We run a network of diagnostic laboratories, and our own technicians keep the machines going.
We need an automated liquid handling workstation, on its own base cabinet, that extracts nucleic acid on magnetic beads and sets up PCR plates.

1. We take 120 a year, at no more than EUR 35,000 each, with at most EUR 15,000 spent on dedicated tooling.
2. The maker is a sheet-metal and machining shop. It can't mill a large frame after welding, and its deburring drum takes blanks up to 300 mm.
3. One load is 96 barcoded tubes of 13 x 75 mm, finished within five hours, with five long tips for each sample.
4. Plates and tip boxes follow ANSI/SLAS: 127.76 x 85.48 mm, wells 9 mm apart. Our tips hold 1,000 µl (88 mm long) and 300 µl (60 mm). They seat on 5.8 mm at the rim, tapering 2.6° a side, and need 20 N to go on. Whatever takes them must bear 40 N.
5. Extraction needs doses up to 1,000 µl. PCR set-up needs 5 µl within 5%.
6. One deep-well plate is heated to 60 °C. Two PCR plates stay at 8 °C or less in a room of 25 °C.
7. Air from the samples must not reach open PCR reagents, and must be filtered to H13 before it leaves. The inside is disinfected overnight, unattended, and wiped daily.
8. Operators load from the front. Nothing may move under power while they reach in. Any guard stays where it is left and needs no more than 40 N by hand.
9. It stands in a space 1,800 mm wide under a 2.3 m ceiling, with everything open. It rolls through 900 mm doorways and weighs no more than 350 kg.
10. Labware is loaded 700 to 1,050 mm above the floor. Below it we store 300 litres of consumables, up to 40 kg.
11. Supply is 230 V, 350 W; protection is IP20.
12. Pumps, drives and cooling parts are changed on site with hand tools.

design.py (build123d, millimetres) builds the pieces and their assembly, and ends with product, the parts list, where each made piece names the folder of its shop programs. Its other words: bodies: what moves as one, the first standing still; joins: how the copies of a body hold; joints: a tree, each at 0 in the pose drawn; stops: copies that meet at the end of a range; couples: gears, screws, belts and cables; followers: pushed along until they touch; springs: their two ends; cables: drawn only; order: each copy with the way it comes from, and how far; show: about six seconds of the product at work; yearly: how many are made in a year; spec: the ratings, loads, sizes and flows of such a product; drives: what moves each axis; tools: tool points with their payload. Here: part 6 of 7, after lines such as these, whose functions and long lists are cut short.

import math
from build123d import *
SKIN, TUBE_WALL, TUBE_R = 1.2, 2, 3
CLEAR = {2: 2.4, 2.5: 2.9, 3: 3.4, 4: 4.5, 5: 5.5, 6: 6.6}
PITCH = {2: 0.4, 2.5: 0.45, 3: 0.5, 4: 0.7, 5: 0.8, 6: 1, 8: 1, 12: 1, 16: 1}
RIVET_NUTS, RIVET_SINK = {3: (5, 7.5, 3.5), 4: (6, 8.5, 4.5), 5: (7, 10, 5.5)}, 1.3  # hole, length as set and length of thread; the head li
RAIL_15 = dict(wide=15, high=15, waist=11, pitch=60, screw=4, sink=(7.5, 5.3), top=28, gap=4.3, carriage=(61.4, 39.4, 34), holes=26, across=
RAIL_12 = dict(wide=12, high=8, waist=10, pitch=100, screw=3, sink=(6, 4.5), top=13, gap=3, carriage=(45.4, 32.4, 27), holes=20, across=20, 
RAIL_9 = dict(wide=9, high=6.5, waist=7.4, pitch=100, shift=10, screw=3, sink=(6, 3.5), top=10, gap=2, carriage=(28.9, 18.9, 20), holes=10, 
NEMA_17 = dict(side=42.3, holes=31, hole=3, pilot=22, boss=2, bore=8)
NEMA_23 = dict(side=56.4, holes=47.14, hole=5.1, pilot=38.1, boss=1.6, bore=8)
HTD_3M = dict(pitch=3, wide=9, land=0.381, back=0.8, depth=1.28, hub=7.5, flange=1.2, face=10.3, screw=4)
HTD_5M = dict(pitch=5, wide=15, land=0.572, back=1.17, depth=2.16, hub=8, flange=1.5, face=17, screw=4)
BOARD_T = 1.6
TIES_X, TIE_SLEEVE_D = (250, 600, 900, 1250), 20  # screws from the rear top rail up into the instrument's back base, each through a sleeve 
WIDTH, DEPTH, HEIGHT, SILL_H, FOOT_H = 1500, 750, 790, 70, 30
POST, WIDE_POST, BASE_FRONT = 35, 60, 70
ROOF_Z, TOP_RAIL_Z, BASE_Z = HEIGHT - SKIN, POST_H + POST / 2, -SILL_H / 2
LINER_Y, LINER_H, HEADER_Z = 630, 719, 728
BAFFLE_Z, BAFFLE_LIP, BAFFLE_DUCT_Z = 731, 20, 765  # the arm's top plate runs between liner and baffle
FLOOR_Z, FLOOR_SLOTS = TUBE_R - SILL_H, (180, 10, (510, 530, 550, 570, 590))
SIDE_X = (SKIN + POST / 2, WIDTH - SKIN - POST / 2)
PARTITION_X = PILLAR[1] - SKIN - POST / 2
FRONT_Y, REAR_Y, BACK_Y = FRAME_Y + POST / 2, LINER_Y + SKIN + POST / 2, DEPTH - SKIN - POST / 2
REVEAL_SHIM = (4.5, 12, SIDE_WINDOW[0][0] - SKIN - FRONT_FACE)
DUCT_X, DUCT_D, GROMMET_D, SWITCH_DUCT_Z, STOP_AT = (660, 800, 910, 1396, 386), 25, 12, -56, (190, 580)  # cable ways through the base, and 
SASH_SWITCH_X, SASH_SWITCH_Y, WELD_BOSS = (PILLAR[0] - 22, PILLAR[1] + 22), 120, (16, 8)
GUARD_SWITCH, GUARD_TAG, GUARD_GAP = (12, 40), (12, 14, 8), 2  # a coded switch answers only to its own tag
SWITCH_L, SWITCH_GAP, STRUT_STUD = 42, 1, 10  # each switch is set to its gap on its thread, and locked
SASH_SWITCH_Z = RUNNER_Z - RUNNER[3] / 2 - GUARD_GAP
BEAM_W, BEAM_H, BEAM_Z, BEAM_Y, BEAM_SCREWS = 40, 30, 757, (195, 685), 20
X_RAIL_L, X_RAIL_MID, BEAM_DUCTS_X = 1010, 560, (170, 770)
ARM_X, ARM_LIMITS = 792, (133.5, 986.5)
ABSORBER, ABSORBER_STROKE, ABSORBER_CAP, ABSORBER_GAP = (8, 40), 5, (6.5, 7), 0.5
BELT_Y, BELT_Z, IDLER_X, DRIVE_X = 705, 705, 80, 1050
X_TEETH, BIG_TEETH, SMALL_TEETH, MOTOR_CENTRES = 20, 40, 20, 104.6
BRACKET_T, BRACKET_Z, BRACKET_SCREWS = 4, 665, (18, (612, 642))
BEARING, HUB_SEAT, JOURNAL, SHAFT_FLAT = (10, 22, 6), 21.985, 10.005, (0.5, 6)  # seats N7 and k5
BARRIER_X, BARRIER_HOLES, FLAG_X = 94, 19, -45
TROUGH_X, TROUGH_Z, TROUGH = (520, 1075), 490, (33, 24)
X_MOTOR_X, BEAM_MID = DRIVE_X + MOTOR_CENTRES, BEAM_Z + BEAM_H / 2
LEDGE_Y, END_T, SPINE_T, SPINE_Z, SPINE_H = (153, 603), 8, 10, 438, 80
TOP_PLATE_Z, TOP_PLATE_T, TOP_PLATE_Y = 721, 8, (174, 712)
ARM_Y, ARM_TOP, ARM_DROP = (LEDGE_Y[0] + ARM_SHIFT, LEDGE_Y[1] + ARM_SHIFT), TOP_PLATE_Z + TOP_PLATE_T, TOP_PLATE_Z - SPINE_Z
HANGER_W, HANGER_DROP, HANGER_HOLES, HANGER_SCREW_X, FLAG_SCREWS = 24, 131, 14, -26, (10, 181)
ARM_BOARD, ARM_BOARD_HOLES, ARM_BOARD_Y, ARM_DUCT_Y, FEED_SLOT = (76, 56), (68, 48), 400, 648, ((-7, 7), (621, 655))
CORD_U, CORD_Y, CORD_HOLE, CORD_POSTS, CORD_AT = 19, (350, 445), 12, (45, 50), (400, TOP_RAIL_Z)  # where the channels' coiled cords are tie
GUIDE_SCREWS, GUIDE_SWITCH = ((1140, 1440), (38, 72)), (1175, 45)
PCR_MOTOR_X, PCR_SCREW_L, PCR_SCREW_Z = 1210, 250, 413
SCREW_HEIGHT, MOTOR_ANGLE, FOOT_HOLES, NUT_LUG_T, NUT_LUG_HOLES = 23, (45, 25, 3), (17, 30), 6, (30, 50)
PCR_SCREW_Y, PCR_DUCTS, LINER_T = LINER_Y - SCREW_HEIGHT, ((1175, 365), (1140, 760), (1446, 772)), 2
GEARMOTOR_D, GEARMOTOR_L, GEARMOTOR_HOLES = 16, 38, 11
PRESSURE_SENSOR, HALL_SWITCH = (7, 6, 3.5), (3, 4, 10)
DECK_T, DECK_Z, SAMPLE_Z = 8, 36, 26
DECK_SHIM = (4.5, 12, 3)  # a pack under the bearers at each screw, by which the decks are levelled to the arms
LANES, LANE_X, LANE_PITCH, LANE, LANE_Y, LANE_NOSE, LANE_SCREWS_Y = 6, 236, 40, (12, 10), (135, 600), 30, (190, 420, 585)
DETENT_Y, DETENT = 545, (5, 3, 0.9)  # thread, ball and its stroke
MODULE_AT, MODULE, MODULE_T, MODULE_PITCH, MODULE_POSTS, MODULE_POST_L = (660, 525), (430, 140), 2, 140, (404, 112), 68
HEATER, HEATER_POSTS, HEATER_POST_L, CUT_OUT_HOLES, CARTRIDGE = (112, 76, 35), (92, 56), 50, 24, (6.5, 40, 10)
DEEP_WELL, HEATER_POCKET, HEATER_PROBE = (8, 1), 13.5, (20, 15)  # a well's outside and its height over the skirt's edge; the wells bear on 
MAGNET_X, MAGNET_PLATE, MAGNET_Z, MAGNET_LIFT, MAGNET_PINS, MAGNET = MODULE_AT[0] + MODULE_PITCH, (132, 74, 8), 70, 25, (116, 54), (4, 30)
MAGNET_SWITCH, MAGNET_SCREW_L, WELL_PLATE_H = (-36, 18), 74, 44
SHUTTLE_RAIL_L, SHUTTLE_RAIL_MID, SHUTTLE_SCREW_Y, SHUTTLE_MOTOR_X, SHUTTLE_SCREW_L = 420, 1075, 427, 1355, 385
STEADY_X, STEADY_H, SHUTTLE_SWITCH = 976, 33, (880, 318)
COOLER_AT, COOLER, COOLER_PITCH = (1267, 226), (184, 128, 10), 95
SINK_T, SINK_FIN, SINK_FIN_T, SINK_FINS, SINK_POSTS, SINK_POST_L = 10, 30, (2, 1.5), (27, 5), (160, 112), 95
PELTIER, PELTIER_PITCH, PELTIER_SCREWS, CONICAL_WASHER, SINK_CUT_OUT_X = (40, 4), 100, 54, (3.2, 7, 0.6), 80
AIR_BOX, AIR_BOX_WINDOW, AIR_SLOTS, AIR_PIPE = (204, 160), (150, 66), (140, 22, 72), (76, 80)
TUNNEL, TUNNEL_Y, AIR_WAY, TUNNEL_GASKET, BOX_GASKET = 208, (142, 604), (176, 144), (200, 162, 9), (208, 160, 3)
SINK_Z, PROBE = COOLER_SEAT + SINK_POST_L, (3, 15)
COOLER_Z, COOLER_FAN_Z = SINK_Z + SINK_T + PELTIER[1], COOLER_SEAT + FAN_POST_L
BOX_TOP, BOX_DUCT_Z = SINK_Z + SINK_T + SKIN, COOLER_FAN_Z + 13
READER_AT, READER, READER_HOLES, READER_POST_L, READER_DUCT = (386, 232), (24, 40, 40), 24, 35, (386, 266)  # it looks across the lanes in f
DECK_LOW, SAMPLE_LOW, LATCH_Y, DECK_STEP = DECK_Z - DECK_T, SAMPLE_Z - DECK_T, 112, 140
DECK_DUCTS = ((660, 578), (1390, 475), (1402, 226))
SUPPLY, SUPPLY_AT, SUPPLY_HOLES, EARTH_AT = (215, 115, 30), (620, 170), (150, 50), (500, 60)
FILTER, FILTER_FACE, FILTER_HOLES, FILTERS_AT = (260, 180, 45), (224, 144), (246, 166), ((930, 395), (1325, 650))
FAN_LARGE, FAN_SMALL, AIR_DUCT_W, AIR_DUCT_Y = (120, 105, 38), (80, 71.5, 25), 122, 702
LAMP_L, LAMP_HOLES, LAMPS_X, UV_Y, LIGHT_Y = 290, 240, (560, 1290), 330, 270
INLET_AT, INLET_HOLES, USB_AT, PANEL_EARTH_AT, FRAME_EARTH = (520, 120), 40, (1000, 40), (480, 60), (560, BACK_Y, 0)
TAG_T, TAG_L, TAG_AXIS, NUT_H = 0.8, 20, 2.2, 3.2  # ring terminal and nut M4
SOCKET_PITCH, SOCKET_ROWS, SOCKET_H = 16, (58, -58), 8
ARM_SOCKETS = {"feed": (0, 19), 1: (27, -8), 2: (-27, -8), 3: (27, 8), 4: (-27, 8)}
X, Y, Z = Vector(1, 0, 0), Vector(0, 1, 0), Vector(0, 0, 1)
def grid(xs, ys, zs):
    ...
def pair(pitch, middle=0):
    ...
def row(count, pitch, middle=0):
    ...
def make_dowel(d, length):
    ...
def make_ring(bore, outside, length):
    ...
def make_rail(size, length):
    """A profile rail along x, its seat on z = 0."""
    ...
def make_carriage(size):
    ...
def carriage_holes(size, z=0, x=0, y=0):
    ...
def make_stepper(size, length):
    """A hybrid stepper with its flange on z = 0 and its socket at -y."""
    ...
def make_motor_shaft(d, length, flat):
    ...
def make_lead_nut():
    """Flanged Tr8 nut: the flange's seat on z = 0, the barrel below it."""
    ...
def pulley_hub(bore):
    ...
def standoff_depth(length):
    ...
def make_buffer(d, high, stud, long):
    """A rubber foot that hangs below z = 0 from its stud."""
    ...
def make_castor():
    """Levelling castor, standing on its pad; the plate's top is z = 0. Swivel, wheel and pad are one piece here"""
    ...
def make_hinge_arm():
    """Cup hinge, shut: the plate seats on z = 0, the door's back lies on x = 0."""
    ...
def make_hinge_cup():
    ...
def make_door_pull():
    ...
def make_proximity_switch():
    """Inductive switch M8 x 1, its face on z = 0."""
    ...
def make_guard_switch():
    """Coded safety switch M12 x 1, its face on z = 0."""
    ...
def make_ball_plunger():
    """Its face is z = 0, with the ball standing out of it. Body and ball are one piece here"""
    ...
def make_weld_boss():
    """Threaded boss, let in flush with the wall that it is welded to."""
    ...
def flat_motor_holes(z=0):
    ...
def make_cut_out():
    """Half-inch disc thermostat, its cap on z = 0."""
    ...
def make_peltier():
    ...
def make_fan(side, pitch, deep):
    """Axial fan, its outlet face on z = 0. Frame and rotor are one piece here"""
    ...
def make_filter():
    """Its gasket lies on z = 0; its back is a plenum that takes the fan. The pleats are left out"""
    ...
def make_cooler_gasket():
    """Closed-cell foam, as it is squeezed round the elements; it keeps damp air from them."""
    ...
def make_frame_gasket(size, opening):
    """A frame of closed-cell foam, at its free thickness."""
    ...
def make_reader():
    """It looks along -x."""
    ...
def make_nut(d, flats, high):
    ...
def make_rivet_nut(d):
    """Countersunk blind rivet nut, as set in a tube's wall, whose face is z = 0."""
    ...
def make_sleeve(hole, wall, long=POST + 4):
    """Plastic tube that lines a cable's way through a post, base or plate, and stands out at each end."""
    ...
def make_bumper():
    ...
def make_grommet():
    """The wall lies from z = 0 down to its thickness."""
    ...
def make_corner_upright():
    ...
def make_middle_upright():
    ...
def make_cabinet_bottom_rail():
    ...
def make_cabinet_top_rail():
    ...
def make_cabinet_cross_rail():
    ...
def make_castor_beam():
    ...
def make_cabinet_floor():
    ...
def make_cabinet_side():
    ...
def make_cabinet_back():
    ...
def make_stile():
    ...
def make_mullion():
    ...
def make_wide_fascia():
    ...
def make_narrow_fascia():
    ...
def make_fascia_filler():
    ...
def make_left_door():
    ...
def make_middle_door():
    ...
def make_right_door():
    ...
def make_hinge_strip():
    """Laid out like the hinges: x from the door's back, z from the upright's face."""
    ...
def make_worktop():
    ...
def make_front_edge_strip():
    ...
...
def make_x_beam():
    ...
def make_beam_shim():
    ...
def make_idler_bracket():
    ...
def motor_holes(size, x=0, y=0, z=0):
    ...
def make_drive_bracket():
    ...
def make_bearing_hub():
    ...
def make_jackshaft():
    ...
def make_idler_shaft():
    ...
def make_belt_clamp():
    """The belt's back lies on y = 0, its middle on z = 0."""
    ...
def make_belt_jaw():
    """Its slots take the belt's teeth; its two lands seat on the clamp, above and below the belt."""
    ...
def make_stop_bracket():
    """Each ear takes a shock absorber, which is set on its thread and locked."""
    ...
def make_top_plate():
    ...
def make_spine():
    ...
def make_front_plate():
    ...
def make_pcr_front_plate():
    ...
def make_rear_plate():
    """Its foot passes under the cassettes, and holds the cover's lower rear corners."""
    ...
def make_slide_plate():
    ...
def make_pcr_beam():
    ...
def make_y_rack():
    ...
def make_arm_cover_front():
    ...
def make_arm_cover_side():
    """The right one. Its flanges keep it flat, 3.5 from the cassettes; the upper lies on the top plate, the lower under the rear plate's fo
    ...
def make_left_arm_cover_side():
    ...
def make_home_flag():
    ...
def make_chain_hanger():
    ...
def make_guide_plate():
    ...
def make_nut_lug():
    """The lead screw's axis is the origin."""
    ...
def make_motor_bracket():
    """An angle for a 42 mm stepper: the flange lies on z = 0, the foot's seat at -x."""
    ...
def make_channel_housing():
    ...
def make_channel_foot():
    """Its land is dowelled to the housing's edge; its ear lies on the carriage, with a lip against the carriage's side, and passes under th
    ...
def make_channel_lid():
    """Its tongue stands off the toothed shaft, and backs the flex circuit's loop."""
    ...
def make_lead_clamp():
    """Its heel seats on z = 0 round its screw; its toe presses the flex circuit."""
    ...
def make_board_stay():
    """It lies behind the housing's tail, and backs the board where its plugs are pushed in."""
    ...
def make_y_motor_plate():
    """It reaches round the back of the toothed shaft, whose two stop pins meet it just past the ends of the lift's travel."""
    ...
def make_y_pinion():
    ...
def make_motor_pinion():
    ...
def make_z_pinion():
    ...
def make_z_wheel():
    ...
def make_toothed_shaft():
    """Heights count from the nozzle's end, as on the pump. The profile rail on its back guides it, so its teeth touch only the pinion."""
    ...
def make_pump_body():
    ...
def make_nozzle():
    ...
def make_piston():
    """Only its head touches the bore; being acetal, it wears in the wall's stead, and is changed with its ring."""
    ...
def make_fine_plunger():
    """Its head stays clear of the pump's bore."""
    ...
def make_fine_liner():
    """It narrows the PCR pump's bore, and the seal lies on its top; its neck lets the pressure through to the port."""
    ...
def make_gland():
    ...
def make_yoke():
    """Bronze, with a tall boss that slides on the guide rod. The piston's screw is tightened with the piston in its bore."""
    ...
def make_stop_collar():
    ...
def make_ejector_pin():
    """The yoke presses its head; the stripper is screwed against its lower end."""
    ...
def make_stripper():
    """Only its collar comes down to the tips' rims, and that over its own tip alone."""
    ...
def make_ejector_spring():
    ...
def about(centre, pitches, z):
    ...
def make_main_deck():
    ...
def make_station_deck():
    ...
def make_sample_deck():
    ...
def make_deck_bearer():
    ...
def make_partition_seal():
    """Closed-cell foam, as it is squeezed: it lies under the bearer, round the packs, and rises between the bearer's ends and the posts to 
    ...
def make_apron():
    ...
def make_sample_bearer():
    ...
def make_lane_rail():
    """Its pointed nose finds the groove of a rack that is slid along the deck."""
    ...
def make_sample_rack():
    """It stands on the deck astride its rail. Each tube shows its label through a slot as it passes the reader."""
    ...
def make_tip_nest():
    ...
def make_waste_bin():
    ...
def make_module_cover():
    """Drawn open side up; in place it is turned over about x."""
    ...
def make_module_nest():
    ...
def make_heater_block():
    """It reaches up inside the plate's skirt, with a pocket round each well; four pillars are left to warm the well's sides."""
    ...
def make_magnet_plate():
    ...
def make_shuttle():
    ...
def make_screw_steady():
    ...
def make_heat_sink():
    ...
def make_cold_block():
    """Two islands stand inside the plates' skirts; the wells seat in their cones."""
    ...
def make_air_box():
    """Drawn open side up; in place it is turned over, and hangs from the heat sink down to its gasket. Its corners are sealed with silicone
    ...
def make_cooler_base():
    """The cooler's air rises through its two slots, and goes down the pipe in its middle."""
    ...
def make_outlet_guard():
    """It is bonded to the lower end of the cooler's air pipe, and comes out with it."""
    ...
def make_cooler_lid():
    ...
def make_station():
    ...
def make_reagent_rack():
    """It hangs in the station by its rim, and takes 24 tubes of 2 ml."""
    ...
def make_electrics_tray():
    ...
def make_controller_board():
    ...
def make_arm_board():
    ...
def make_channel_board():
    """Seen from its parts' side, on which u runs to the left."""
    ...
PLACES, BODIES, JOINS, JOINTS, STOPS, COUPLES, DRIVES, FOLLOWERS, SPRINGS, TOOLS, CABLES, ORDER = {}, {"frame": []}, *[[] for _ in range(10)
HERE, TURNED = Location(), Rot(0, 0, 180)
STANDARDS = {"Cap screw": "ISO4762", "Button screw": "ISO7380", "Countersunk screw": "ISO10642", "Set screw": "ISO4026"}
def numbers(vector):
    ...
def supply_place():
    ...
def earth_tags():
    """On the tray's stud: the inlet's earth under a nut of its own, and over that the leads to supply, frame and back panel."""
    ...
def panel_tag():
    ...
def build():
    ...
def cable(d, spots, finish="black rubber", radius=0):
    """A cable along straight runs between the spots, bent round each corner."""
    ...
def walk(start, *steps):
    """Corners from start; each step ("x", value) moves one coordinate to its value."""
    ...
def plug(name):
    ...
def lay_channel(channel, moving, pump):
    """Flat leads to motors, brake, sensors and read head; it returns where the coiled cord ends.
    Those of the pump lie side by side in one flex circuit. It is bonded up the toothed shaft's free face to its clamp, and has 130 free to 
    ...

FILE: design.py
def lay_cables(hood, arm, channels, pcr_channel):
    def lead(name, d, *steps, finish="black rubber", then=()):
        cable(d, hood.spots(*walk(plug(name), *steps)) + list(then), finish)

    # mains and 24 V
    terminals = [tuple((supply_place() * Pos(SUPPLY[0] / 2 - 9, y, 10)).position) for y in row(9, 9.5)]
    inlet = (INLET_AT[0], DEPTH - 24, INLET_AT[1])
    lug, to_supply, to_frame, to_panel, panel, base = [tuple((tag * Pos(TAG_L, 0, TAG_AXIS)).position) for tag in (*earth_tags(), panel_tag(), Pos(FRAME_EARTH) * TURNED)]
    for dx, terminal, lane, colour in ((7, terminals[0], 692, "brown"), (-7, terminals[1], 700, "blue")):
        cable(3, hood.spots(*walk((inlet[0] + dx, *inlet[1:]), ("y", lane), ("z", terminal[2]), ("x", terminal[0]), ("y", terminal[1]))), f"{colour} plastic")
    cable(3, hood.spots(*walk((*inlet[:2], inlet[2] - 14), ("y", 696), ("x", lug[0]), ("y", lug[1]), ("z", lug[2]))), "green plastic")
    cable(3, hood.spots(*walk(to_supply, ("x", to_supply[0] + 20), ("y", 686), ("z", terminals[2][2]), ("x", terminals[2][0]), ("y", terminals[2][1]))), "green plastic")
    cable(3, hood.spots(*walk(to_frame, ("z", 26), ("y", base[1]), ("z", base[2]), ("x", base[0]))), "green plastic")
    cable(3, hood.spots(*walk(to_panel, ("x", to_panel[0] - 14), ("z", 130), ("y", panel[1]), ("z", 105), ("x", panel[0]), ("z", panel[2]))), "green plastic")
    for dx, terminal, lane, colour in ((2.5, terminals[7], 690, "red"), (-2.5, terminals[8], 684, "black")):
        x, y, z = plug("supply")
        cable(3.5, hood.spots(*walk(terminal, ("y", lane), ("x", x + dx - 30), ("z", z), ("x", x + dx), ("y", y))), f"{colour} plastic")
    x, y, z = plug("USB")
    cable(4, hood.spots((x, y, z), (x, 695, z), (USB_AT[0], 695, USB_AT[1]), (USB_AT[0], DEPTH - 24, USB_AT[1])))

    # down behind the tray, and forward through the base to the decks
    def under(name, d, lane, duct, across, up, *steps, **words):
        lead(name, d, ("y", lane), ("z", BASE_Z + up), ("x", DUCT_X[duct] + across), *steps, **words)

    reader = (READER_AT[1] + READER[1] / 2, SAMPLE_Z + READER_POST_L + READER[2] / 2)
    lead("reader", 4, ("y", 704), ("z", BASE_Z), ("x", DUCT_X[4]), ("y", READER_DUCT[1]), ("z", reader[1]), ("y", reader[0]))
    module_y, heater_z = DECK_DUCTS[0][1], DECK_Z + HEATER_POST_L
    under("heater", 4, 692, 0, -3, -4, ("y", module_y + 2), ("z", heater_z + CARTRIDGE[2]), ("y", MODULE_AT[1] + HEATER[1] / 2), finish="white silicone")
    under("cut-out", 3, 686, 0, 0, 4, ("y", module_y - 4), ("z", DECK_Z + 14), ("y", MODULE_AT[1] - 11), ("z", heater_z - 17))
    under("heater probe", 3, 698, 0, 4, -2, ("y", module_y + 2), ("z", DECK_Z + 25), ("x", MODULE_AT[0] + HEATER_PROBE[0]), ("z", heater_z + HEATER_PROBE[1]), ("y", MODULE_AT[1] + HEATER[1] / 2))
    under("magnet home", 3, 698, 1, -4, 0, ("y", MODULE_AT[1] + 70), ("x", MAGNET_X + MAGNET_SWITCH[0]), ("y", MODULE_AT[1] + MAGNET_SWITCH[1]), ("z", MAGNET_Z - SWITCH_GAP - SWITCH_L))
    under("magnet motor", 4, 704, 1, 3, 0, ("y", MODULE_AT[1] + 60), ("z", DECK_LOW - 34.5), ("y", MODULE_AT[1] + 26.15))
    x = plug("shuttle home")[0]
    under("shuttle home", 3, 686, 2, x - DUCT_X[2], 0, ("y", SHUTTLE_SWITCH[1]), ("x", SHUTTLE_SWITCH[0]), ("z", DECK_Z + RAIL_12["top"] - SWITCH_GAP - SWITCH_L))
    for name, duct, across, x in (("wide window", 2, plug("wide window")[0] - DUCT_X[2], SASH_SWITCH_X[0]), ("narrow window", 3, -7, SASH_SWITCH_X[1])):
        under(name, 3, 686, duct, across, 0, ("y", TUNNEL_Y[1] + 8), ("x", x), ("y", 300), ("z", SWITCH_DUCT_Z), ("y", SASH_SWITCH_Y), ("z", SASH_SWITCH_Z - GUARD_SWITCH[1]))
    (motor_x, motor_y), (cooler_x, cooler_y) = DECK_DUCTS[1:]
    under("shuttle motor", 4, 692, 3, 7, 0, ("y", 580), ("x", motor_x), ("y", motor_y), ("z", DECK_Z + SCREW_HEIGHT), ("y", SHUTTLE_SCREW_Y + 26.15))
    element = SINK_Z + SINK_T + PELTIER[1] / 2
    # the cooler's four leads have in-line plugs over the deck, under its lid
    for name, d, lane, across, up, out, height, *end in (
            ("cooler", 2.5, 698, 0, 7, 2, element + SKIN / 2, ("x", COOLER_AT[0] + (PELTIER_PITCH + PELTIER[0]) / 2)),
            ("cooler probe", 2.5, 704, 0, 0, 5, COOLER_Z + COOLER[2] / 2, ("x", COOLER_AT[0] + COOLER[0] / 2)),
            ("cooler fan", 3, 692, 0, -7, -5, BOX_DUCT_Z - 2, ("x", COOLER_AT[0] + FAN_SMALL[0] / 2)),
            ("cooler cut-out", 3, 710, 5, -6, -1.5, BOX_DUCT_Z + 2, ("x", COOLER_AT[0] + SINK_CUT_OUT_X + 4), ("z", SINK_Z - 17))):
        under(name, d, lane, 3, across, up, ("y", 330), ("x", cooler_x + out), ("y", cooler_y), ("z", height), *end)
    for y, colour in zip(pair(30, COOLER_AT[1]), ("red", "black")):  # the two elements are in series: there and back
        cable(2, hood.spots(*grid(pair(PELTIER_PITCH - PELTIER[0], COOLER_AT[0]), y, element)), f"{colour} plastic")

    # up behind the rear wall
    gap, lamp = (BEAM_Y[1] + BEAM_W / 2 + BACK_Y - POST / 2) / 2, ROOF_Z - 8
    over_beam = lambda x: (("x", x), ("z", BEAM_Z - 14), ("y", gap), ("z", BEAM_MID + 3), ("y", BEAM_Y[1] - 28), ("z", BAFFLE_DUCT_Z), ("y", LINER_Y - 30), ("z", lamp))
    lead("stop", 3, ("y", 692), ("z", 270), ("x", 70), ("z", STOP_AT[1]), ("x", SIDE_X[0]), ("y", STOP_AT[0] + 7))
    lead("X home", 3, ("y", 738), ("z", 280), *over_beam(BEAM_DUCTS_X[0]), ("y", BEAM_Y[0] + 50), ("z", BEAM_MID), ("y", BEAM_Y[0] - BEAM_W / 2 - 12), ("x", BARRIER_X), ("z", BEAM_Z + 10))
    for name, across, y, z in (("wide UV", -2, UV_Y, 290), ("wide light", 2, LIGHT_Y, 320)):
        lead(name, 3, ("y", 738), ("z", z), *over_beam(BEAM_DUCTS_X[1] + across), ("y", y), ("x", LAMPS_X[0] + LAMP_L / 2))
    for name, (x, z), t, lane in (("wide fan", FILTERS_AT[0], SKIN, 700), ("narrow fan", FILTERS_AT[1], LINER_T, 716)):
        lead(name, 3, ("y", lane), ("z", 265), ("x", x + 20), ("y", LINER_Y + t + FILTER[2] + FAN_LARGE[2] / 2), ("z", z - FAN_LARGE[0] / 2))
    motor_duct, channel_duct, lamp_duct = PCR_DUCTS
    lead("PCR motor", 4, ("y", 700), ("z", 310), ("x", motor_duct[0]), ("z", motor_duct[1]), ("y", PCR_SCREW_Y), ("z", PCR_SCREW_Z - 26.15))
    lead("PCR home", 3, ("y", 708), ("z", 318), ("x", GUIDE_SWITCH[0]), ("z", SPINE_Z + GUIDE_SWITCH[1]), ("y", LEDGE_Y[1] + END_T + SWITCH_GAP + SWITCH_L))
    for name, d, y, z, x in (("X motor", 6, BELT_Y + 4, 275, 62), ("X encoder", 4, BELT_Y - 4, 294, 54)):
        lead(name, d, ("y", y), ("z", z), ("x", X_MOTOR_X + x), ("z", BRACKET_Z + 70.5), ("x", X_MOTOR_X + 33.2))
    for name, lane, up, y in (("narrow UV", 694, 2, UV_Y), ("narrow light", 700, -2, LIGHT_Y)):
        lead(name, 3, ("y", lane), ("z", 255), ("x", lamp_duct[0]), ("z", lamp_duct[1] + up), ("y", y + 40), ("z", lamp), ("y", y), ("x", LAMPS_X[1] + LAMP_L / 2))

    board, low, high = ARM_TOP + 6 + BOARD_T + SOCKET_H, TROUGH_Z + SKIN + 4, TOP_PLATE_Z - HANGER_DROP + 6
    loop = (ARM_LIMITS[1] - ARM_X) / 2 + 70
    feed = walk((loop, ARM_DUCT_Y, low), ("z", high), ("x", 0), ("z", TOP_PLATE_Z + TOP_PLATE_T / 2), ("y", FEED_SLOT[1][0] + 2), ("z", board + 8), ("y", ARM_BOARD_Y + ARM_SOCKETS["feed"][1]), ("z", board))
    lead("sample arm", 6, ("y", 712), ("z", 300), ("x", TROUGH_X[0] - 40), ("z", low), ("y", ARM_DUCT_Y), then=arm.spots(*feed))

    # to each channel by a coiled cord, 140 long when shut, that is tied overhead and to a post on the cassette: it stretches to 400 and never hangs slack
    for k, channel in enumerate(channels, 1):
        x, y = ARM_SOCKETS[k]
        tied = walk((x, ARM_BOARD_Y + y, board), ("z", board + 18), ("x", math.copysign(CORD_U, x)), ("y", CORD_Y[k > 2]), ("z", TOP_PLATE_Z - 12))
        cable(3, arm.spots(*tied) + lay_channel(*channel), "grey plastic")
    post = PARTITION_X + POST / 2 + CORD_POSTS[1] - 3
    lead("PCR channel", 3, ("y", 690), ("z", 285), ("x", channel_duct[0]), ("z", 560), ("y", REAR_Y), ("z", channel_duct[1]), ("y", CORD_AT[0] + 8), ("x", post), ("z", CORD_AT[1] - 30),
         then=lay_channel(*pcr_channel), finish="grey plastic")


build()

# ---------------------------------------------------------------- materials and bought parts
S235, DC01, STAINLESS, FREE_STAINLESS = "mild steel S235", "steel DC01", "stainless steel 304", "stainless steel 303"
AL, BENT_AL, EXTRUDED_AL, ACETAL = "aluminium 6061-T6", "aluminium 5052-H32", "aluminium 6063-T6", "acetal (POM)"
WHITE, PALE, BLUE, DOOR_BLUE, GREY = "#e9ebec paint", "#d3d4d2 paint", "#2a5fc4 paint", "#1846b0 paint", "#55585e paint"
MADE = [
    (S235, PALE, "Castor beam, Cabinet bottom rail, Cabinet top rail, Cabinet cross rail, Corner upright, Middle upright"),
    (DC01, PALE, "Cabinet floor, Cabinet side, Cabinet back, Stile, Mullion, Wide fascia, Narrow fascia, Fascia filler"),
    (DC01, DOOR_BLUE, "Left door, Middle door, Right door"),
    (S235, DOOR_BLUE, "Hinge strip"),
    ("phenolic laminate", "black plastic", "Worktop, Front edge strip, Rear edge strip, End edge strip"),
    (S235, WHITE, "Front base, Middle base, Back base, Side base, Cross base, Front post, Pillar post, Partition post, Rear post, Back post, Left top rail, Right top rail, Middle top rail, Long top rail"),
    (DC01, BLUE, "Front sill, Sill rail, Left sill, Right sill"),
    (DC01, WHITE, "Left floor, Middle floor, Right floor, Rear floor, Recess floor, Baffle, Pillar back, Left skin, Right skin, Wall nose, Front reveal, Rear reveal, Inner skin, Pillar cheek, Pillar nose, Pillar cap, Partition, Wide liner, Narrow liner, Recess, "
                  "Chain trough, Roof, Back panel, Air duct half, Air tunnel"),
    ("acrylic", "clear #3a3d42", "Side pane, Wide pane, Narrow pane"),
    (BENT_AL, GREY, "Wide window face, Narrow window face, Left window cheek, Right window cheek, Wide window bottom, Narrow window bottom"),
    (BENT_AL, BLUE, "Wide window cap, Narrow window cap, Window cap end"),
    (EXTRUDED_AL, GREY, "Window runner, Floating runner, Spring lug"),
    (EXTRUDED_AL, "anodised aluminium", "Window handle, Motor bracket, Heat sink"),
    (AL, "anodised aluminium", "X beam, Bearing hub, Belt clamp, Belt jaw, Top plate, Spine, Front plate, Rear plate, PCR front plate, Slide plate, PCR beam, Guide plate, Nut lug, Channel housing, "
                               "Board stay, Y motor plate, Pump body, Beam shim, Wide liner shim, Narrow liner shim, Cooler base, "
                               "Channel foot, Main deck, Station deck, Sample deck, Deck bearer, Apron, Sample bearer, Lane rail, Tip nest, Module nest, Heater block, Magnet plate, Shuttle, Cold block"),
    (BENT_AL, WHITE, "Arm cover front, Arm cover side, Left arm cover side, Module cover"),
    (BENT_AL, "anodised aluminium", "Channel lid"),
    (S235, "zinc steel", "Idler bracket, Drive bracket, Stop bracket"),
    (DC01, "zinc steel", "Home flag, Chain hanger, Electrics tray"),
    (DC01, "black paint", "Waste bin"),
    (BENT_AL, "aluminium", "Air box"),
    (STAINLESS, "stainless steel", "Station, Cooler lid, Outlet guard"),
    ("stainless spring steel 301", "stainless steel", "Ejector spring"),
    (FREE_STAINLESS, "stainless steel", "Jackshaft, Idler shaft, Y rack, Toothed shaft, Nozzle, Fine plunger, Ejector pin, Stripper"),
    ("brass C360", "brass", "Y pinion, Motor pinion, Z pinion, Z wheel, Stop collar, Fine liner, Gland"),
    ("phosphor bronze", "bronze", "Yoke"),
    (ACETAL, "white plastic", "Pane clip, Lead clamp, Piston, Screw steady, Reagent rack"),
    (ACETAL, "black plastic", "Sample rack"),
    ("FR4", "green", "Controller board, Arm board, Channel board"),
]


def threads(points, d, depth, way, male=False):
    return [{"male": male, "d": d, "pitch": PITCH[d], "from": numbers(p), "to": numbers(Vector(p) + way * depth)} for p in points]


def bought(name, material, finish, grams, tapped_holes=None, **words):
    return {"bought": name, "material": material, "finish": finish, "grams": grams, **({"threads": tapped_holes} if tapped_holes else {}), **words}


def pulley(belt, teeth, bore, grams):
    side = threads([(pulley_hub(bore) / 2, 0, belt["hub"] / 2)], belt["screw"], (pulley_hub(bore) - bore) / 2, -X)
    return bought(f"timing pulley HTD {belt['pitch']}M, {teeth} teeth, bore {bore}", "aluminium", "aluminium", grams, side)


def screw_stepper(piece, lead, length):
    name = f"stepper motor 42 x 40, 24 V 1.5 A, with lead screw Tr8 x {lead}, {length} long, and nut"
    return {f"{piece} motor": bought(name, "steel", "black paint", 280, threads(motor_holes(NEMA_17), 3, 5, -Z)),
            f"{piece} screw": bought(name, "stainless steel", "stainless steel", round(0.33 * length) + 8), f"{piece} nut": bought(name, "brass", "brass", 12)}


def standoff(d, length):
    return bought(f"hexagon standoff M{d} x {length}, male and female", "stainless steel", "stainless steel", round(0.0067 * (d + 3) ** 2 * length + 0.5, 1),
                  threads([(0, 0, 0)], d, 6, -Z, True) + threads([(0, 0, length)], d, standoff_depth(length), -Z))


def slide_set(size):
    return f"profile rail and carriage, size {size['wide']}, stainless"


HINGE, STRUT = "self-closing cup hinge 35 mm, 95 degrees", "friction gas spring 8/18, stroke 500, 26 N extended, friction 8 N"
X_MOTOR, Z_MOTOR_NAME = "stepper motor 56 x 76, 24 V 2.8 A 1.2 N m, with encoder", "flat brushless motor 32 mm, 24 V 15 W, with Hall sensors"
Y_MOTOR, PUMP_MOTOR = "DC gear motor 16 mm, 24 V 3 W, 19:1, with encoder", "DC gear motor 16 mm, 24 V 3 W, 9:1, with encoder, preloaded bearings, lead screw 4 x 1 and anti-backlash nut"
Z_BRAKE_NAME = "spring-applied holding brake 16 x 13, 24 V 1.2 W, 15 mN m, sealed, with its shaft in ball bearings"
GEARMOTOR_THREADS = threads(grid(pair(GEARMOTOR_HOLES), 0, 0), 2, 4, -Z)
LAMP_THREADS = threads(grid(pair(LAMP_HOLES), 0, 0), 4, 9, -Z)
BOUGHT = {
    "Castor": bought("levelling castor 50 mm, 250 kg", "aluminium", "#e6e0cc paint", 620),
    "Door bumper": {"bought": "FOOT 10x4"},
    "Cover cap": bought("self-adhesive cover cap 35 x 2", "ABS", "white plastic", 2),
    "Door pull": bought("recessed pull 135 x 44", "aluminium", "aluminium", 40),
    "Hinge arm": bought(HINGE, "steel", "nickel", 60),
    "Hinge cup": bought(HINGE, "steel", "nickel", 15),
    "Rubber foot": bought("rubber foot 40 x 30 with stud M5", "rubber", "black rubber", 50, threads([(0, 0, 0)], 5, 12, Z, True)),
    "Tie sleeve": bought("spacer sleeve 5.5 x 20 x 30", "steel", "zinc steel", 68),
    "Shock absorber": bought("hydraulic shock absorber M8 x 1, stroke 5, 3.5 J, with cap and fixed stop", "stainless steel", "stainless steel", 12,
                             threads([(0, 0, -ABSORBER_CAP[1] - ABSORBER_STROKE)], *ABSORBER, -Z, True)),
    "Float sleeve": bought("spacer sleeve 3.2 x 5 x 9", "stainless steel", "stainless steel", 0.8),
    "Gas spring tube": bought(STRUT, "steel", "black paint", 290),
    "Gas spring rod": bought(STRUT, "steel", "blackened steel", 220, threads([(0, 0, 0)], 5, STRUT_STUD, -Z, True)),
    "Proximity switch": bought("inductive proximity switch M8 x 1, 24 V PNP, 3 mm on all metals", "stainless steel", "stainless steel", 15, threads([(0, 0, 0)], 8, SWITCH_L, -Z, True)),
    "Guard switch": bought("coded safety switch M12 x 1, 24 V, two channels", "stainless steel", "stainless steel", 25, threads([(0, 0, 0)], *GUARD_SWITCH, -Z, True)),
    "Guard tag": bought("coded tag for the safety switch, 12 x 14 x 8", "plastic", "yellow plastic", 2),
    "Guard switch nut": bought("lock nut M12 x 1", "brass", "nickel", 4, threads([(0, 0, 0)], GUARD_SWITCH[0], 4, Z)),
    "Light barrier": bought("slotted light barrier, 24 V", "plastic", "black plastic", 5),
    "X 15 rail": bought(slide_set(RAIL_15), "stainless steel", "stainless steel", 1440),
    "Carriage 15": bought(slide_set(RAIL_15), "stainless steel", "stainless steel", 180, threads(carriage_holes(RAIL_15, RAIL_15["top"]), 4, RAIL_15["deep"], -Z)),
    "Window 12 rail": bought(slide_set(RAIL_12), "stainless steel", "stainless steel", 470),
    "Shuttle 12 rail": bought(slide_set(RAIL_12), "stainless steel", "stainless steel", 275),
    "PCR 12 rail": bought(slide_set(RAIL_12), "stainless steel", "stainless steel", 210),
    "Carriage 12": bought(slide_set(RAIL_12), "stainless steel", "stainless steel", 54, threads(carriage_holes(RAIL_12, RAIL_12["top"]), 3, RAIL_12["deep"], -Z)),
    "X motor": bought(X_MOTOR, "steel", "black paint", 1050),
    "X motor shaft": bought(X_MOTOR, "steel", "steel", 18),
    "X pulley": pulley(HTD_5M, X_TEETH, BEARING[0], 42),

    "Large pulley": pulley(HTD_3M, BIG_TEETH, BEARING[0], 45),
    "Small pulley": pulley(HTD_3M, SMALL_TEETH, NEMA_23["bore"], 10),
    "X belt": bought("timing belt HTD 5M, 15 wide, 2040 long", "rubber", "black rubber", 120, flexible=True),
    "Motor belt": bought("timing belt HTD 3M, 9 wide, 300 long", "rubber", "black rubber", 7, flexible=True),
    "Bearing outer ring": {"bought": "BEARING 6900"},
    "Bearing inner ring": {"bought": "BEARING 6900"},
    "Spacer ring": bought("spacer ring 10 x 13.5 x 1", "steel", "steel", 0.5),
    "Y 9 rail": bought(slide_set(RAIL_9), "stainless steel", "stainless steel", 170),
    "Z 9 rail": bought(slide_set(RAIL_9), "stainless steel", "stainless steel", 103),
    "Y scale": bought("magnetic scale tape 5 x 1.3, self-adhesive, with distance-coded reference marks", "ferrite on steel", "black plastic", 12),
    "Read head": bought("magnetic read head, 3.3 V, 10 micrometres", "plastic", "black plastic", 1),
    "Gear bush": bought("sintered bronze bush 3 x 6 x 4", "bronze", "bronze", 0.6),
    "Carriage 9": bought(slide_set(RAIL_9), "stainless steel", "stainless steel", 16, threads(carriage_holes(RAIL_9, RAIL_9["top"]), 3, RAIL_9["deep"], -Z)),
    "Gear pin": {"bought": "ISO2338 3x16"},
    "Guide pin": {"bought": "ISO2338 6x70"},
    "Z stator": bought(Z_MOTOR_NAME, "steel", "steel", 26, threads(flat_motor_holes(), 2, 3.5, -Z)),
    "Z rotor": bought(Z_MOTOR_NAME, "steel", "steel", 20),
    "Brake case": bought(Z_BRAKE_NAME, "steel", "blackened steel", 14, threads(grid(0, pair(GEARMOTOR_HOLES), 0), 2, 4, -Z)),
    "Brake shaft": bought(Z_BRAKE_NAME, "steel", "steel", 1),
    "Guide rod": bought("hardened and ground stainless shaft 4 h6 x 70", "stainless steel", "stainless steel", 6.8),
    "Y motor": bought(Y_MOTOR, "steel", "steel", 34, GEARMOTOR_THREADS),
    "Y motor shaft": bought(Y_MOTOR, "steel", "steel", 1.5),
    "Plunger motor": bought(PUMP_MOTOR, "steel", "steel", 32, GEARMOTOR_THREADS),
    "Plunger screw": bought(PUMP_MOTOR, "stainless steel", "stainless steel", 7),
    "Plunger nut": bought(PUMP_MOTOR, "bronze", "bronze", 3),
    "Pressure sensor": bought("miniature pressure sensor with sealed M3 port, 3.3 V, 10 kPa each way", "plastic", "black plastic", 0.6, threads([(0, 0, 0)], 3, PRESSURE_SENSOR[2], -Z, True)),
    "Hall switch": bought("potted Hall switch, 3.3 V", "plastic", "black plastic", 0.3),
    "Home magnet": {"bought": "MAGNET 3x2"},
    "Fine O-ring": {"bought": "ORING 2.8x1.9"},
    "O-ring": {"bought": "ORING 3.5x1.5"},
    **screw_stepper("PCR", 8, PCR_SCREW_L), **screw_stepper("Shuttle", 8, SHUTTLE_SCREW_L), **screw_stepper("Magnet", 2, MAGNET_SCREW_L),
    "Magnet": {"bought": "MAGNET 4x30"},
    "Heater cartridge": bought("cartridge heater 6.5 x 40, 24 V 60 W", "stainless steel", "stainless steel", 9),
    "Temperature probe": bought("thermistor probe 3 x 15, 10 k", "stainless steel", "stainless steel", 1),
    "Thermal cut-out": bought("disc thermal cut-out 120 C, 10 A", "steel", "steel", 5),
    "Cooler cut-out": bought("disc thermal cut-out 70 C, 10 A", "steel", "steel", 5),
    "Conical washer": bought("conical spring washer DIN 6796 M3, as pressed flat", "stainless steel", "stainless steel", 0.15),
    "Cooler gasket": bought("closed-cell EPDM foam gasket, 4 thick, as squeezed", "foam", "black rubber", 6),
    "Tunnel gasket": bought("closed-cell EPDM foam gasket, 9 thick", "foam", "black rubber", 9),
    "Box gasket": bought("closed-cell EPDM foam gasket, 3 thick", "foam", "black rubber", 2),
    "Partition seal": bought("closed-cell EPDM foam strip 33 x 5, punched for the packs, as squeezed", "foam", "black rubber", 12, flexible=True),
    "Box sleeve": bought("nylon tube 12 x 1, cut to 10", "PA6", "black plastic", 0.4),
    "Air pipe": bought("PVC pipe 80 x 2, cut to 146", "PVC", "grey plastic", 100),
    "Peltier element": bought("Peltier element 40 x 40, 12 V 3 A", "ceramic", "white", 22),
    "Cooler fan": bought("fan 80 x 25, 24 V 5 W, 100 Pa", "plastic", "black plastic", 80),
    "Exhaust fan": bought("fan 120 x 38, 24 V 20 W, 250 Pa", "plastic", "black plastic", 360),
    "Supply fan": bought("fan 120 x 38, 24 V 7 W, 90 Pa", "plastic", "black plastic", 330),
    "Filter": bought("HEPA filter cassette H13, 260 x 180 x 45, with gasket and fan plenum", "plastic", "white plastic", 450,
                     threads(about((0, 0), FILTER_HOLES, 0), 4, 10, Z) + threads(about((0, 0), [FAN_LARGE[1]] * 2, FILTER[2]), 4, 10, -Z)),
    "UV lamp": bought("UV-C lamp 8 W in its fitting, with 24 V ballast", "aluminium", "white", 190, LAMP_THREADS),
    "Light bar": bought("LED light bar 24 V 5 W", "aluminium", "white", 120, LAMP_THREADS),
    "Barcode reader": bought("fixed barcode reader, wide-angle with autofocus from 30 to 300 mm, 24 V 2 W", "aluminium", "black paint", 70, threads(grid(0, pair(READER_HOLES), 0), 3, 8, Z)),
    "Ball plunger": bought("ball plunger M5 x 12, 8 to 14 N", "stainless steel", "stainless steel", 1.3, threads([(0, 0, 0)], DETENT[0], LANE[0], -Z, True)),
    "Deck shim": bought("laminated shim washer 4.5 x 12 x 3, peeled or added to as needed", "stainless steel", "stainless steel", 2.3),
    "Reveal shim": bought("laminated shim washer 4.5 x 12 x 4, self-adhesive, peeled or added to as needed", "stainless steel", "stainless steel", 2.9),
    "Side glazing tape": bought("acrylic foam tape 4 x 1, adhesive on both sides", "foam", "black rubber", 6, flexible=True),
    "Power supply": bought("enclosed power supply 230 V to 24 V, 350 W, with fan and terminal cover", "aluminium", "aluminium", 760, threads(about((0, 0), SUPPLY_HOLES, 0), 4, 4.5, Z)),
    "Mains inlet": bought("IEC 60320 C14 inlet with switch and fuse T4A, 250 V", "plastic", "black plastic", 30),
    "USB socket": bought("USB panel socket M16", "plastic", "black plastic", 12, threads([(0, 0, 0)], 16, 24, -Z, True)),
    "Stop button": bought("emergency stop button 16 mm, 2 NC, 24 V", "plastic", "red plastic", 25, threads([(0, 0, 0)], 16, 10, -Z, True)),
    "Panel nut": bought("panel nut M16 x 1", "brass", "nickel", 3, threads([(0, 0, 0)], 16, 4, Z)),
    "Weld boss": bought("round weld boss M12 x 1, 16 x 8", "mild steel S235", "steel", 5.5, threads([(0, 0, 0)], GUARD_SWITCH[0], WELD_BOSS[1], -Z)),
    "Lock nut": {"bought": "ISO4035 M8x1"},
    "Grommet": bought("rubber grommet for a 12 mm hole, 12 x 8, 2 mm panel", "rubber", "black rubber", 0.95, flexible=True),
    "Deck sleeve": bought("nylon tube 14 x 1, cut to 20", "PA6", "black plastic", 1),
    "Baffle sleeve": bought("nylon tube 12 x 1, cut to 10", "PA6", "black plastic", 0.4),
    "Base sleeve": bought("PVC conduit 25, cut to 39", "PVC", "grey plastic", 6),
    "Post sleeve": bought("nylon tube 12 x 1, cut to 39", "PA6", "black plastic", 1.5),
    **{f"{size} glazing tape": bought("acrylic foam tape 12 x 1, adhesive on both sides", "foam", "black rubber", grams, flexible=True) for size, grams in (("Wide", 29), ("Narrow", 18))},
    **{f"{size} window buffer": bought("firm EPDM sponge strip 12 x 2, self-adhesive", "foam", "black rubber", grams, flexible=True) for size, grams in (("Wide", 5.5), ("Narrow", 2))},
    **{f"Rivet nut M{d}": bought(f"countersunk blind rivet nut M{d}, as set in 2 mm", "zinc steel", "zinc steel", round(0.07 * d * d, 1), threads([(0, 0, -long)], d, thread, Z), set=True)
       for d, (_, long, thread) in RIVET_NUTS.items()},
    "Clinch nut": {"bought": "CLINCH M4"},
    "Clinch standoff": {"bought": "STANDOFF M3x12"},
    "Earth stud": {"bought": "STUD M4x12"},
    "Ring terminal": bought("ring terminal M4, 1.5 mm2", "copper", "tin", 1),
    "Nut M3": {"bought": "ISO4032 M3"},
    "Nut M4": {"bought": "ISO4032 M4"},
    "Tapping screw": {"bought": "TAPPING 2.9x9.5"},
    "Tip box": bought("box for 96 tips of 1000 microlitres, ANSI/SLAS footprint", "PP", "white plastic", 66, prop=True),
    "Tip tray": bought("tray for 96 tips of 300 microlitres", "PP", "white plastic", 35, prop=True),
    "Long tip": bought("pipette tip 1000 microlitres", "PP", "clear", 0.8),
    "Short tip": bought("pipette tip 300 microlitres", "PP", "clear", 0.5),
    "Deep-well plate": bought("deep-well plate, 96 wells, ANSI/SLAS footprint", "PP", "white plastic", 95, prop=True),
    "Reagent trough": bought("reagent trough, 4 chambers, ANSI/SLAS footprint", "PP", "white plastic", 70, prop=True),
    "PCR plate": bought("skirted PCR plate, 96 wells, ANSI/SLAS footprint", "PP", "white plastic", 22, prop=True),
    "Sample tube": bought("sample tube 13 x 75", "PP", "clear", 3, prop=True),
    "Tip cup": bought("waste cup 0.3 l", "PP", "white plastic", 30, prop=True),
    "Bin liner": bought("waste liner 1.5 l", "HDPE", "#d4dc2a plastic", 40, prop=True),
    **{name: {"bought": name.replace("Dowel", "ISO2338")} for name in PLACES if name.startswith("Dowel")},
    **{name: standoff(*map(int, name.split("M")[1].split("x"))) for name in PLACES if name.startswith("Standoff")},
    **{name: {"bought": name.replace(kind, standard)} for kind, standard in STANDARDS.items() for name in PLACES if name.startswith(kind)},
}

if __name__ == "__main__":
    assembly = Compound(children=[
        *[place * piece for piece in [make_castor_beam()] for place in PLACES["Castor beam"]],  # Castor beam
        *[place * piece for piece in [make_cabinet_bottom_rail()] for place in PLACES["Cabinet bottom rail"]],  # Cabinet bottom rail
        *[place * piece for piece in [make_corner_upright()] for place in PLACES["Corner upright"]],  # Corner upright
        *[place * piece for piece in [make_cabinet_cross_rail()] for place in PLACES["Cabinet cross rail"]],  # Cabinet cross rail
        PLACES["Cabinet floor"][0] * make_cabinet_floor(),  # Cabinet floor-1
        *[place * piece for piece in [make_middle_upright()] for place in PLACES["Middle upright"]],  # Middle upright
        *[place * piece for piece in [make_cabinet_top_rail()] for place in PLACES["Cabinet top rail"]],  # Cabinet top rail
        *[place * piece for piece in [make_cabinet_side()] for place in PLACES["Cabinet side"]],  # Cabinet side
        *[place * piece for piece in [make_stile()] for place in PLACES["Stile"]],  # Stile
        PLACES["Mullion"][0] * make_mullion(),  # Mullion-1
        PLACES["Wide fascia"][0] * make_wide_fascia(),  # Wide fascia-1
        PLACES["Fascia filler"][0] * make_fascia_filler(),  # Fascia filler-1
        PLACES["Narrow fascia"][0] * make_narrow_fascia(),  # Narrow fascia-1
        PLACES["Worktop"][0] * make_worktop(),  # Worktop-1
        PLACES["Front edge strip"][0] * make_front_edge_strip(),  # Front edge strip-1
        PLACES["Rear edge strip"][0] * make_rear_edge_strip(),  # Rear edge strip-1
        *[place * piece for piece in [make_end_edge_strip()] for place in PLACES["End edge strip"]],  # End edge strip
        PLACES["Left door"][0] * make_left_door(),  # Left door-1
        *[place * piece for piece in [make_hinge_strip()] for place in PLACES["Hinge strip"]],  # Hinge strip
        PLACES["Middle door"][0] * make_middle_door(),  # Middle door-1
        PLACES["Right door"][0] * make_right_door(),  # Right door-1
        PLACES["Cabinet back"][0] * make_cabinet_back(),  # Cabinet back-1
        PLACES["Front base"][0] * make_front_base(),  # Front base-1
        *[place * piece for piece in [make_side_base()] for place in PLACES["Side base"]],  # Side base
        PLACES["Middle base"][0] * make_middle_base(),  # Middle base-1
        PLACES["Back base"][0] * make_back_base(),  # Back base-1
        *[place * piece for piece in [make_cross_base()] for place in PLACES["Cross base"]],  # Cross base
        PLACES["Left floor"][0] * make_left_floor(),  # Left floor-1
        PLACES["Middle floor"][0] * make_middle_floor(),  # Middle floor-1
        PLACES["Right floor"][0] * make_right_floor(),  # Right floor-1
        PLACES["Air tunnel"][0] * make_air_tunnel(),  # Air tunnel-1
        PLACES["Rear floor"][0] * make_rear_floor(),  # Rear floor-1
        PLACES["Recess floor"][0] * make_recess_floor(),  # Recess floor-1
        *[place * piece for piece in [make_front_post()] for place in PLACES["Front post"]],  # Front post
        PLACES["Pillar post"][0] * make_pillar_post(),  # Pillar post-1
        PLACES["Partition post"][0] * make_partition_post(),  # Partition post-1
        PLACES["Pillar back"][0] * make_pillar_back(),  # Pillar back-1
        *[place * piece for piece in [make_rear_post()] for place in PLACES["Rear post"]],  # Rear post
        *[place * piece for piece in [make_back_post()] for place in PLACES["Back post"]],  # Back post
        PLACES["Left top rail"][0] * make_left_top_rail(),  # Left top rail-1
        PLACES["Right top rail"][0] * make_right_top_rail(),  # Right top rail-1
        *[place * piece for piece in [make_long_top_rail()] for place in PLACES["Long top rail"]],  # Long top rail
        PLACES["Middle top rail"][0] * make_middle_top_rail(),  # Middle top rail-1
        PLACES["Front sill"][0] * make_front_sill(),  # Front sill-1
        PLACES["Sill rail"][0] * make_sill_rail(),  # Sill rail-1
        PLACES["Left sill"][0] * make_left_sill(),  # Left sill-1
        PLACES["Right sill"][0] * make_right_sill(),  # Right sill-1
        *[place * piece for piece in [make_deck_bearer()] for place in PLACES["Deck bearer"]],  # Deck bearer
        PLACES["Apron"][0] * make_apron(),  # Apron-1
        PLACES["Main deck"][0] * make_main_deck(),  # Main deck-1
        PLACES["Magnet plate"][0] * make_magnet_plate(),  # Magnet plate-1
        PLACES["Heater block"][0] * make_heater_block(),  # Heater block-1
        PLACES["Module cover"][0] * make_module_cover(),  # Module cover-1
        PLACES["Module nest"][0] * make_module_nest(),  # Module nest-1
        PLACES["Station deck"][0] * make_station_deck(),  # Station deck-1
        PLACES["Heat sink"][0] * make_heat_sink(),  # Heat sink-1
        PLACES["Air box"][0] * make_air_box(),  # Air box-1
        PLACES["Cooler base"][0] * make_cooler_base(),  # Cooler base-1
        PLACES["Cooler lid"][0] * make_cooler_lid(),  # Cooler lid-1
        PLACES["Outlet guard"][0] * make_outlet_guard(),  # Outlet guard-1
        PLACES["Cold block"][0] * make_cold_block(),  # Cold block-1
        PLACES["Tip nest"][0] * make_tip_nest(),  # Tip nest-1
        PLACES["Waste bin"][0] * make_waste_bin(),  # Waste bin-1
        PLACES["Sample deck"][0] * make_sample_deck(),  # Sample deck-1
        *[place * piece for piece in [make_lane_rail()] for place in PLACES["Lane rail"]],  # Lane rail
        *[place * piece for piece in [make_sample_bearer()] for place in PLACES["Sample bearer"]],  # Sample bearer
        PLACES["Shuttle"][0] * make_shuttle(),  # Shuttle-1
        PLACES["Screw steady"][0] * make_screw_steady(),  # Screw steady-1
        *[place * piece for piece in [make_motor_bracket()] for place in PLACES["Motor bracket"]],  # Motor bracket
        *[place * piece for piece in [make_inner_skin()] for place in PLACES["Inner skin"]],  # Inner skin
        PLACES["Partition"][0] * make_partition(),  # Partition-1
        PLACES["Station"][0] * make_station(),  # Station-1
        PLACES["Wide liner"][0] * make_wide_liner(),  # Wide liner-1
        PLACES["Wide liner shim"][0] * make_wide_liner_shim(),  # Wide liner shim-1
        PLACES["Recess"][0] * make_recess(),  # Recess-1
        PLACES["Chain trough"][0] * make_chain_trough(),  # Chain trough-1
        PLACES["Spine"][0] * make_spine(),  # Spine-1
        PLACES["Rear plate"][0] * make_rear_plate(),  # Rear plate-1
        *[place * piece for piece in [make_y_rack()] for place in PLACES["Y rack"]],  # Y rack
        *[place * piece for piece in [make_channel_housing()] for place in PLACES["Channel housing"]],  # Channel housing
        *[place * piece for piece in [make_channel_foot()] for place in PLACES["Channel foot"]],  # Channel foot
        *[place * piece for piece in [make_motor_pinion()] for place in PLACES["Motor pinion"]],  # Motor pinion
        *[place * piece for piece in [make_toothed_shaft()] for place in PLACES["Toothed shaft"]],  # Toothed shaft
        *[place * piece for piece in [make_lead_clamp()] for place in PLACES["Lead clamp"]],  # Lead clamp
        *[place * piece for piece in [make_z_wheel()] for place in PLACES["Z wheel"]],  # Z wheel
        *[place * piece for piece in [make_z_pinion()] for place in PLACES["Z pinion"]],  # Z pinion
        *[place * piece for piece in [make_channel_lid()] for place in PLACES["Channel lid"]],  # Channel lid
        *[place * piece for piece in [make_y_motor_plate()] for place in PLACES["Y motor plate"]],  # Y motor plate
        *[place * piece for piece in [make_y_pinion()] for place in PLACES["Y pinion"]],  # Y pinion
        *[place * piece for piece in [make_board_stay()] for place in PLACES["Board stay"]],  # Board stay
        *[place * piece for piece in [make_channel_board()] for place in PLACES["Channel board"]],  # Channel board
        *[place * piece for piece in [make_pump_body()] for place in PLACES["Pump body"]],  # Pump body
        *[place * piece for piece in [make_nozzle()] for place in PLACES["Nozzle"]],  # Nozzle
        *[place * piece for piece in [make_ejector_spring()] for place in PLACES["Ejector spring"]],  # Ejector spring
        *[place * piece for piece in [make_ejector_pin()] for place in PLACES["Ejector pin"]],  # Ejector pin
        *[place * piece for piece in [make_stripper()] for place in PLACES["Stripper"]],  # Stripper
        *[place * piece for piece in [make_piston()] for place in PLACES["Piston"]],  # Piston
        *[place * piece for piece in [make_yoke()] for place in PLACES["Yoke"]],  # Yoke
        *[place * piece for piece in [make_stop_collar()] for place in PLACES["Stop collar"]],  # Stop collar
        PLACES["Front plate"][0] * make_front_plate(),  # Front plate-1
        PLACES["Top plate"][0] * make_top_plate(),  # Top plate-1
        PLACES["Stop bracket"][0] * make_stop_bracket(),  # Stop bracket-1
        PLACES["Chain hanger"][0] * make_chain_hanger(),  # Chain hanger-1
        PLACES["Belt clamp"][0] * make_belt_clamp(),  # Belt clamp-1
        PLACES["Home flag"][0] * make_home_flag(),  # Home flag-1
        PLACES["Arm board"][0] * make_arm_board(),  # Arm board-1
        *[place * piece for piece in [make_x_beam()] for place in PLACES["X beam"]],  # X beam
        PLACES["Arm cover front"][0] * make_arm_cover_front(),  # Arm cover front-1
        PLACES["Arm cover side"][0] * make_arm_cover_side(),  # Arm cover side-1
        PLACES["Left arm cover side"][0] * make_left_arm_cover_side(),  # Left arm cover side-1
        *[place * piece for piece in [make_beam_shim()] for place in PLACES["Beam shim"]],  # Beam shim
        PLACES["Narrow liner"][0] * make_narrow_liner(),  # Narrow liner-1
        PLACES["Narrow liner shim"][0] * make_narrow_liner_shim(),  # Narrow liner shim-1
        PLACES["Guide plate"][0] * make_guide_plate(),  # Guide plate-1
        PLACES["PCR beam"][0] * make_pcr_beam(),  # PCR beam-1
        PLACES["Slide plate"][0] * make_slide_plate(),  # Slide plate-1
        PLACES["PCR front plate"][0] * make_pcr_front_plate(),  # PCR front plate-1
        PLACES["Nut lug"][0] * make_nut_lug(),  # Nut lug-1
        PLACES["Fine liner"][0] * make_fine_liner(),  # Fine liner-1
        PLACES["Gland"][0] * make_gland(),  # Gland-1
        PLACES["Fine plunger"][0] * make_fine_plunger(),  # Fine plunger-1
        PLACES["Idler bracket"][0] * make_idler_bracket(),  # Idler bracket-1
        *[place * piece for piece in [make_bearing_hub()] for place in PLACES["Bearing hub"]],  # Bearing hub
        PLACES["Idler shaft"][0] * make_idler_shaft(),  # Idler shaft-1
        PLACES["Drive bracket"][0] * make_drive_bracket(),  # Drive bracket-1
        PLACES["Jackshaft"][0] * make_jackshaft(),  # Jackshaft-1
        PLACES["Belt jaw"][0] * make_belt_jaw(),  # Belt jaw-1
        PLACES["Electrics tray"][0] * make_electrics_tray(),  # Electrics tray-1
        PLACES["Controller board"][0] * make_controller_board(),  # Controller board-1
        PLACES["Pillar nose"][0] * make_pillar_nose(),  # Pillar nose-1
        *[place * piece for piece in [make_pillar_cheek()] for place in PLACES["Pillar cheek"]],  # Pillar cheek
        PLACES["Pillar cap"][0] * make_pillar_cap(),  # Pillar cap-1
        PLACES["Left skin"][0] * make_left_skin(),  # Left skin-1
        *[place * piece for piece in [make_wall_nose()] for place in PLACES["Wall nose"]],  # Wall nose
        *[place * piece for piece in [make_front_reveal()] for place in PLACES["Front reveal"]],  # Front reveal
        *[place * piece for piece in [make_rear_reveal()] for place in PLACES["Rear reveal"]],  # Rear reveal
        *[place * piece for piece in [make_side_pane()] for place in PLACES["Side pane"]],  # Side pane
        *[place * piece for piece in [make_pane_clip()] for place in PLACES["Pane clip"]],  # Pane clip
        PLACES["Right skin"][0] * make_right_skin(),  # Right skin-1
        PLACES["Roof"][0] * make_roof(),  # Roof-1
        PLACES["Baffle"][0] * make_baffle(),  # Baffle-1
        PLACES["Back panel"][0] * make_back_panel(),  # Back panel-1
        *[place * piece for piece in [make_air_duct_half()] for place in PLACES["Air duct half"]],  # Air duct half
        PLACES["Wide window face"][0] * make_wide_window_face(),  # Wide window face-1
        *[place * piece for piece in [make_left_window_cheek()] for place in PLACES["Left window cheek"]],  # Left window cheek
        *[place * piece for piece in [make_right_window_cheek()] for place in PLACES["Right window cheek"]],  # Right window cheek
        PLACES["Wide window bottom"][0] * make_wide_window_bottom(),  # Wide window bottom-1
        *[place * piece for piece in [make_window_runner()] for place in PLACES["Window runner"]],  # Window runner
        *[place * piece for piece in [make_floating_runner()] for place in PLACES["Floating runner"]],  # Floating runner
        *[place * piece for piece in [make_spring_lug()] for place in PLACES["Spring lug"]],  # Spring lug
        PLACES["Wide pane"][0] * make_wide_pane(),  # Wide pane-1
        PLACES["Wide window cap"][0] * make_wide_window_cap(),  # Wide window cap-1
        *[place * piece for piece in [make_window_cap_end()] for place in PLACES["Window cap end"]],  # Window cap end
        *[place * piece for piece in [make_window_handle()] for place in PLACES["Window handle"]],  # Window handle
        PLACES["Narrow window face"][0] * make_narrow_window_face(),  # Narrow window face-1
        PLACES["Narrow window bottom"][0] * make_narrow_window_bottom(),  # Narrow window bottom-1
        PLACES["Narrow pane"][0] * make_narrow_pane(),  # Narrow pane-1
        PLACES["Narrow window cap"][0] * make_narrow_window_cap(),  # Narrow window cap-1
        *[place * piece for piece in [make_sample_rack()] for place in PLACES["Sample rack"]],  # Sample rack
        PLACES["Reagent rack"][0] * make_reagent_rack(),  # Reagent rack-1
        *[place * piece for piece in [make_castor()] for place in PLACES["Castor"]],  # Castor
        *[place * piece for piece in [make_bumper()] for place in PLACES["Door bumper"]],  # Door bumper
        *[place * piece for piece in [make_rivet_nut(4)] for place in PLACES["Rivet nut M4"]],  # Rivet nut M4
        *[place * piece for piece in [make_door_pull()] for place in PLACES["Door pull"]],  # Door pull
        *[place * piece for piece in [make_hinge_cup()] for place in PLACES["Hinge cup"]],  # Hinge cup
        *[place * piece for piece in [make_hinge_arm()] for place in PLACES["Hinge arm"]],  # Hinge arm
        *[place * piece for piece in [make_weld_boss()] for place in PLACES["Weld boss"]],  # Weld boss
        *[place * piece for piece in [make_grommet()] for place in PLACES["Grommet"]],  # Grommet
        *[place * piece for piece in [make_sleeve(DUCT_D, 1.5)] for place in PLACES["Base sleeve"]],  # Base sleeve
        PLACES["Post sleeve"][0] * make_sleeve(GROMMET_D, 1),  # Post sleeve-1
        *[place * piece for piece in [make_rivet_nut(5)] for place in PLACES["Rivet nut M5"]],  # Rivet nut M5
        *[place * piece for piece in [make_rivet_nut(3)] for place in PLACES["Rivet nut M3"]],  # Rivet nut M3
        *[place * piece for piece in [make_buffer(40, FOOT_H, 5, 12)] for place in PLACES["Rubber foot"]],  # Rubber foot
        *[place * piece for piece in [make_ring(CLEAR[5], TIE_SLEEVE_D, FOOT_H)] for place in PLACES["Tie sleeve"]],  # Tie sleeve
        *[place * piece for piece in [make_guard_switch()] for place in PLACES["Guard switch"]],  # Guard switch
        *[place * piece for piece in [make_nut(GUARD_SWITCH[0], 17, 4)] for place in PLACES["Guard switch nut"]],  # Guard switch nut
        *[place * piece for piece in [make_ring(*DECK_SHIM)] for place in PLACES["Deck shim"]],  # Deck shim
        *[place * piece for piece in [make_ring(*REVEAL_SHIM)] for place in PLACES["Reveal shim"]],  # Reveal shim
        PLACES["Magnet motor"][0] * make_stepper(NEMA_17, 40),  # Magnet motor-1
        PLACES["Magnet screw"][0] * make_motor_shaft(8, MAGNET_SCREW_L, 0),  # Magnet screw-1
        *[place * piece for piece in [make_dowel(6, 70)] for place in PLACES["Guide pin"]],  # Guide pin
        *[place * piece for piece in [make_proximity_switch()] for place in PLACES["Proximity switch"]],  # Proximity switch
        *[place * piece for piece in [make_nut(8, 13, 4)] for place in PLACES["Lock nut"]],  # Lock nut
        PLACES["Magnet nut"][0] * make_lead_nut(),  # Magnet nut-1
        *[place * piece for piece in [make_dowel(*MAGNET)] for place in PLACES["Magnet"]],  # Magnet
        PLACES["Heater cartridge"][0] * make_dowel(*CARTRIDGE[:2]),  # Heater cartridge-1
        *[place * piece for piece in [make_dowel(*PROBE)] for place in PLACES["Temperature probe"]],  # Temperature probe
        PLACES["Thermal cut-out"][0] * make_cut_out(),  # Thermal cut-out-1
        PLACES["Air pipe"][0] * make_ring(*AIR_PIPE, COOLER_FAN_Z - FLOOR_Z + 3),  # Air pipe-1
        PLACES["Cooler fan"][0] * make_fan(*FAN_SMALL),  # Cooler fan-1
        PLACES["Cooler cut-out"][0] * make_cut_out(),  # Cooler cut-out-1
        PLACES["Cooler gasket"][0] * make_cooler_gasket(),  # Cooler gasket-1
        PLACES["Tunnel gasket"][0] * make_frame_gasket(TUNNEL_GASKET, AIR_WAY),  # Tunnel gasket-1
        PLACES["Box gasket"][0] * make_frame_gasket(BOX_GASKET, [side - 10 for side in AIR_BOX]),  # Box gasket-1
        PLACES["Partition seal"][0] * make_partition_seal(),  # Partition seal-1
        PLACES["Box sleeve"][0] * make_sleeve(GROMMET_D, 1, 10),  # Box sleeve-1
        *[place * piece for piece in [make_peltier()] for place in PLACES["Peltier element"]],  # Peltier element
        *[place * piece for piece in [make_ring(*CONICAL_WASHER)] for place in PLACES["Conical washer"]],  # Conical washer
        *[place * piece for piece in [make_ball_plunger()] for place in PLACES["Ball plunger"]],  # Ball plunger
        PLACES["Barcode reader"][0] * make_reader(),  # Barcode reader-1
        PLACES["Deck sleeve"][0] * make_sleeve(14, 1, 20),  # Deck sleeve-1
        *[place * piece for piece in [make_carriage(RAIL_12)] for place in PLACES["Carriage 12"]],  # Carriage 12
        PLACES["Shuttle 12 rail"][0] * make_rail(RAIL_12, SHUTTLE_RAIL_L),  # Shuttle 12 rail-1
        PLACES["Shuttle nut"][0] * make_lead_nut(),  # Shuttle nut-1
        PLACES["Shuttle motor"][0] * make_stepper(NEMA_17, 40),  # Shuttle motor-1
        PLACES["Shuttle screw"][0] * make_motor_shaft(8, SHUTTLE_SCREW_L, 0),  # Shuttle screw-1
        *[place * piece for piece in [make_filter()] for place in PLACES["Filter"]],  # Filter
        PLACES["Exhaust fan"][0] * make_fan(*FAN_LARGE),  # Exhaust fan-1
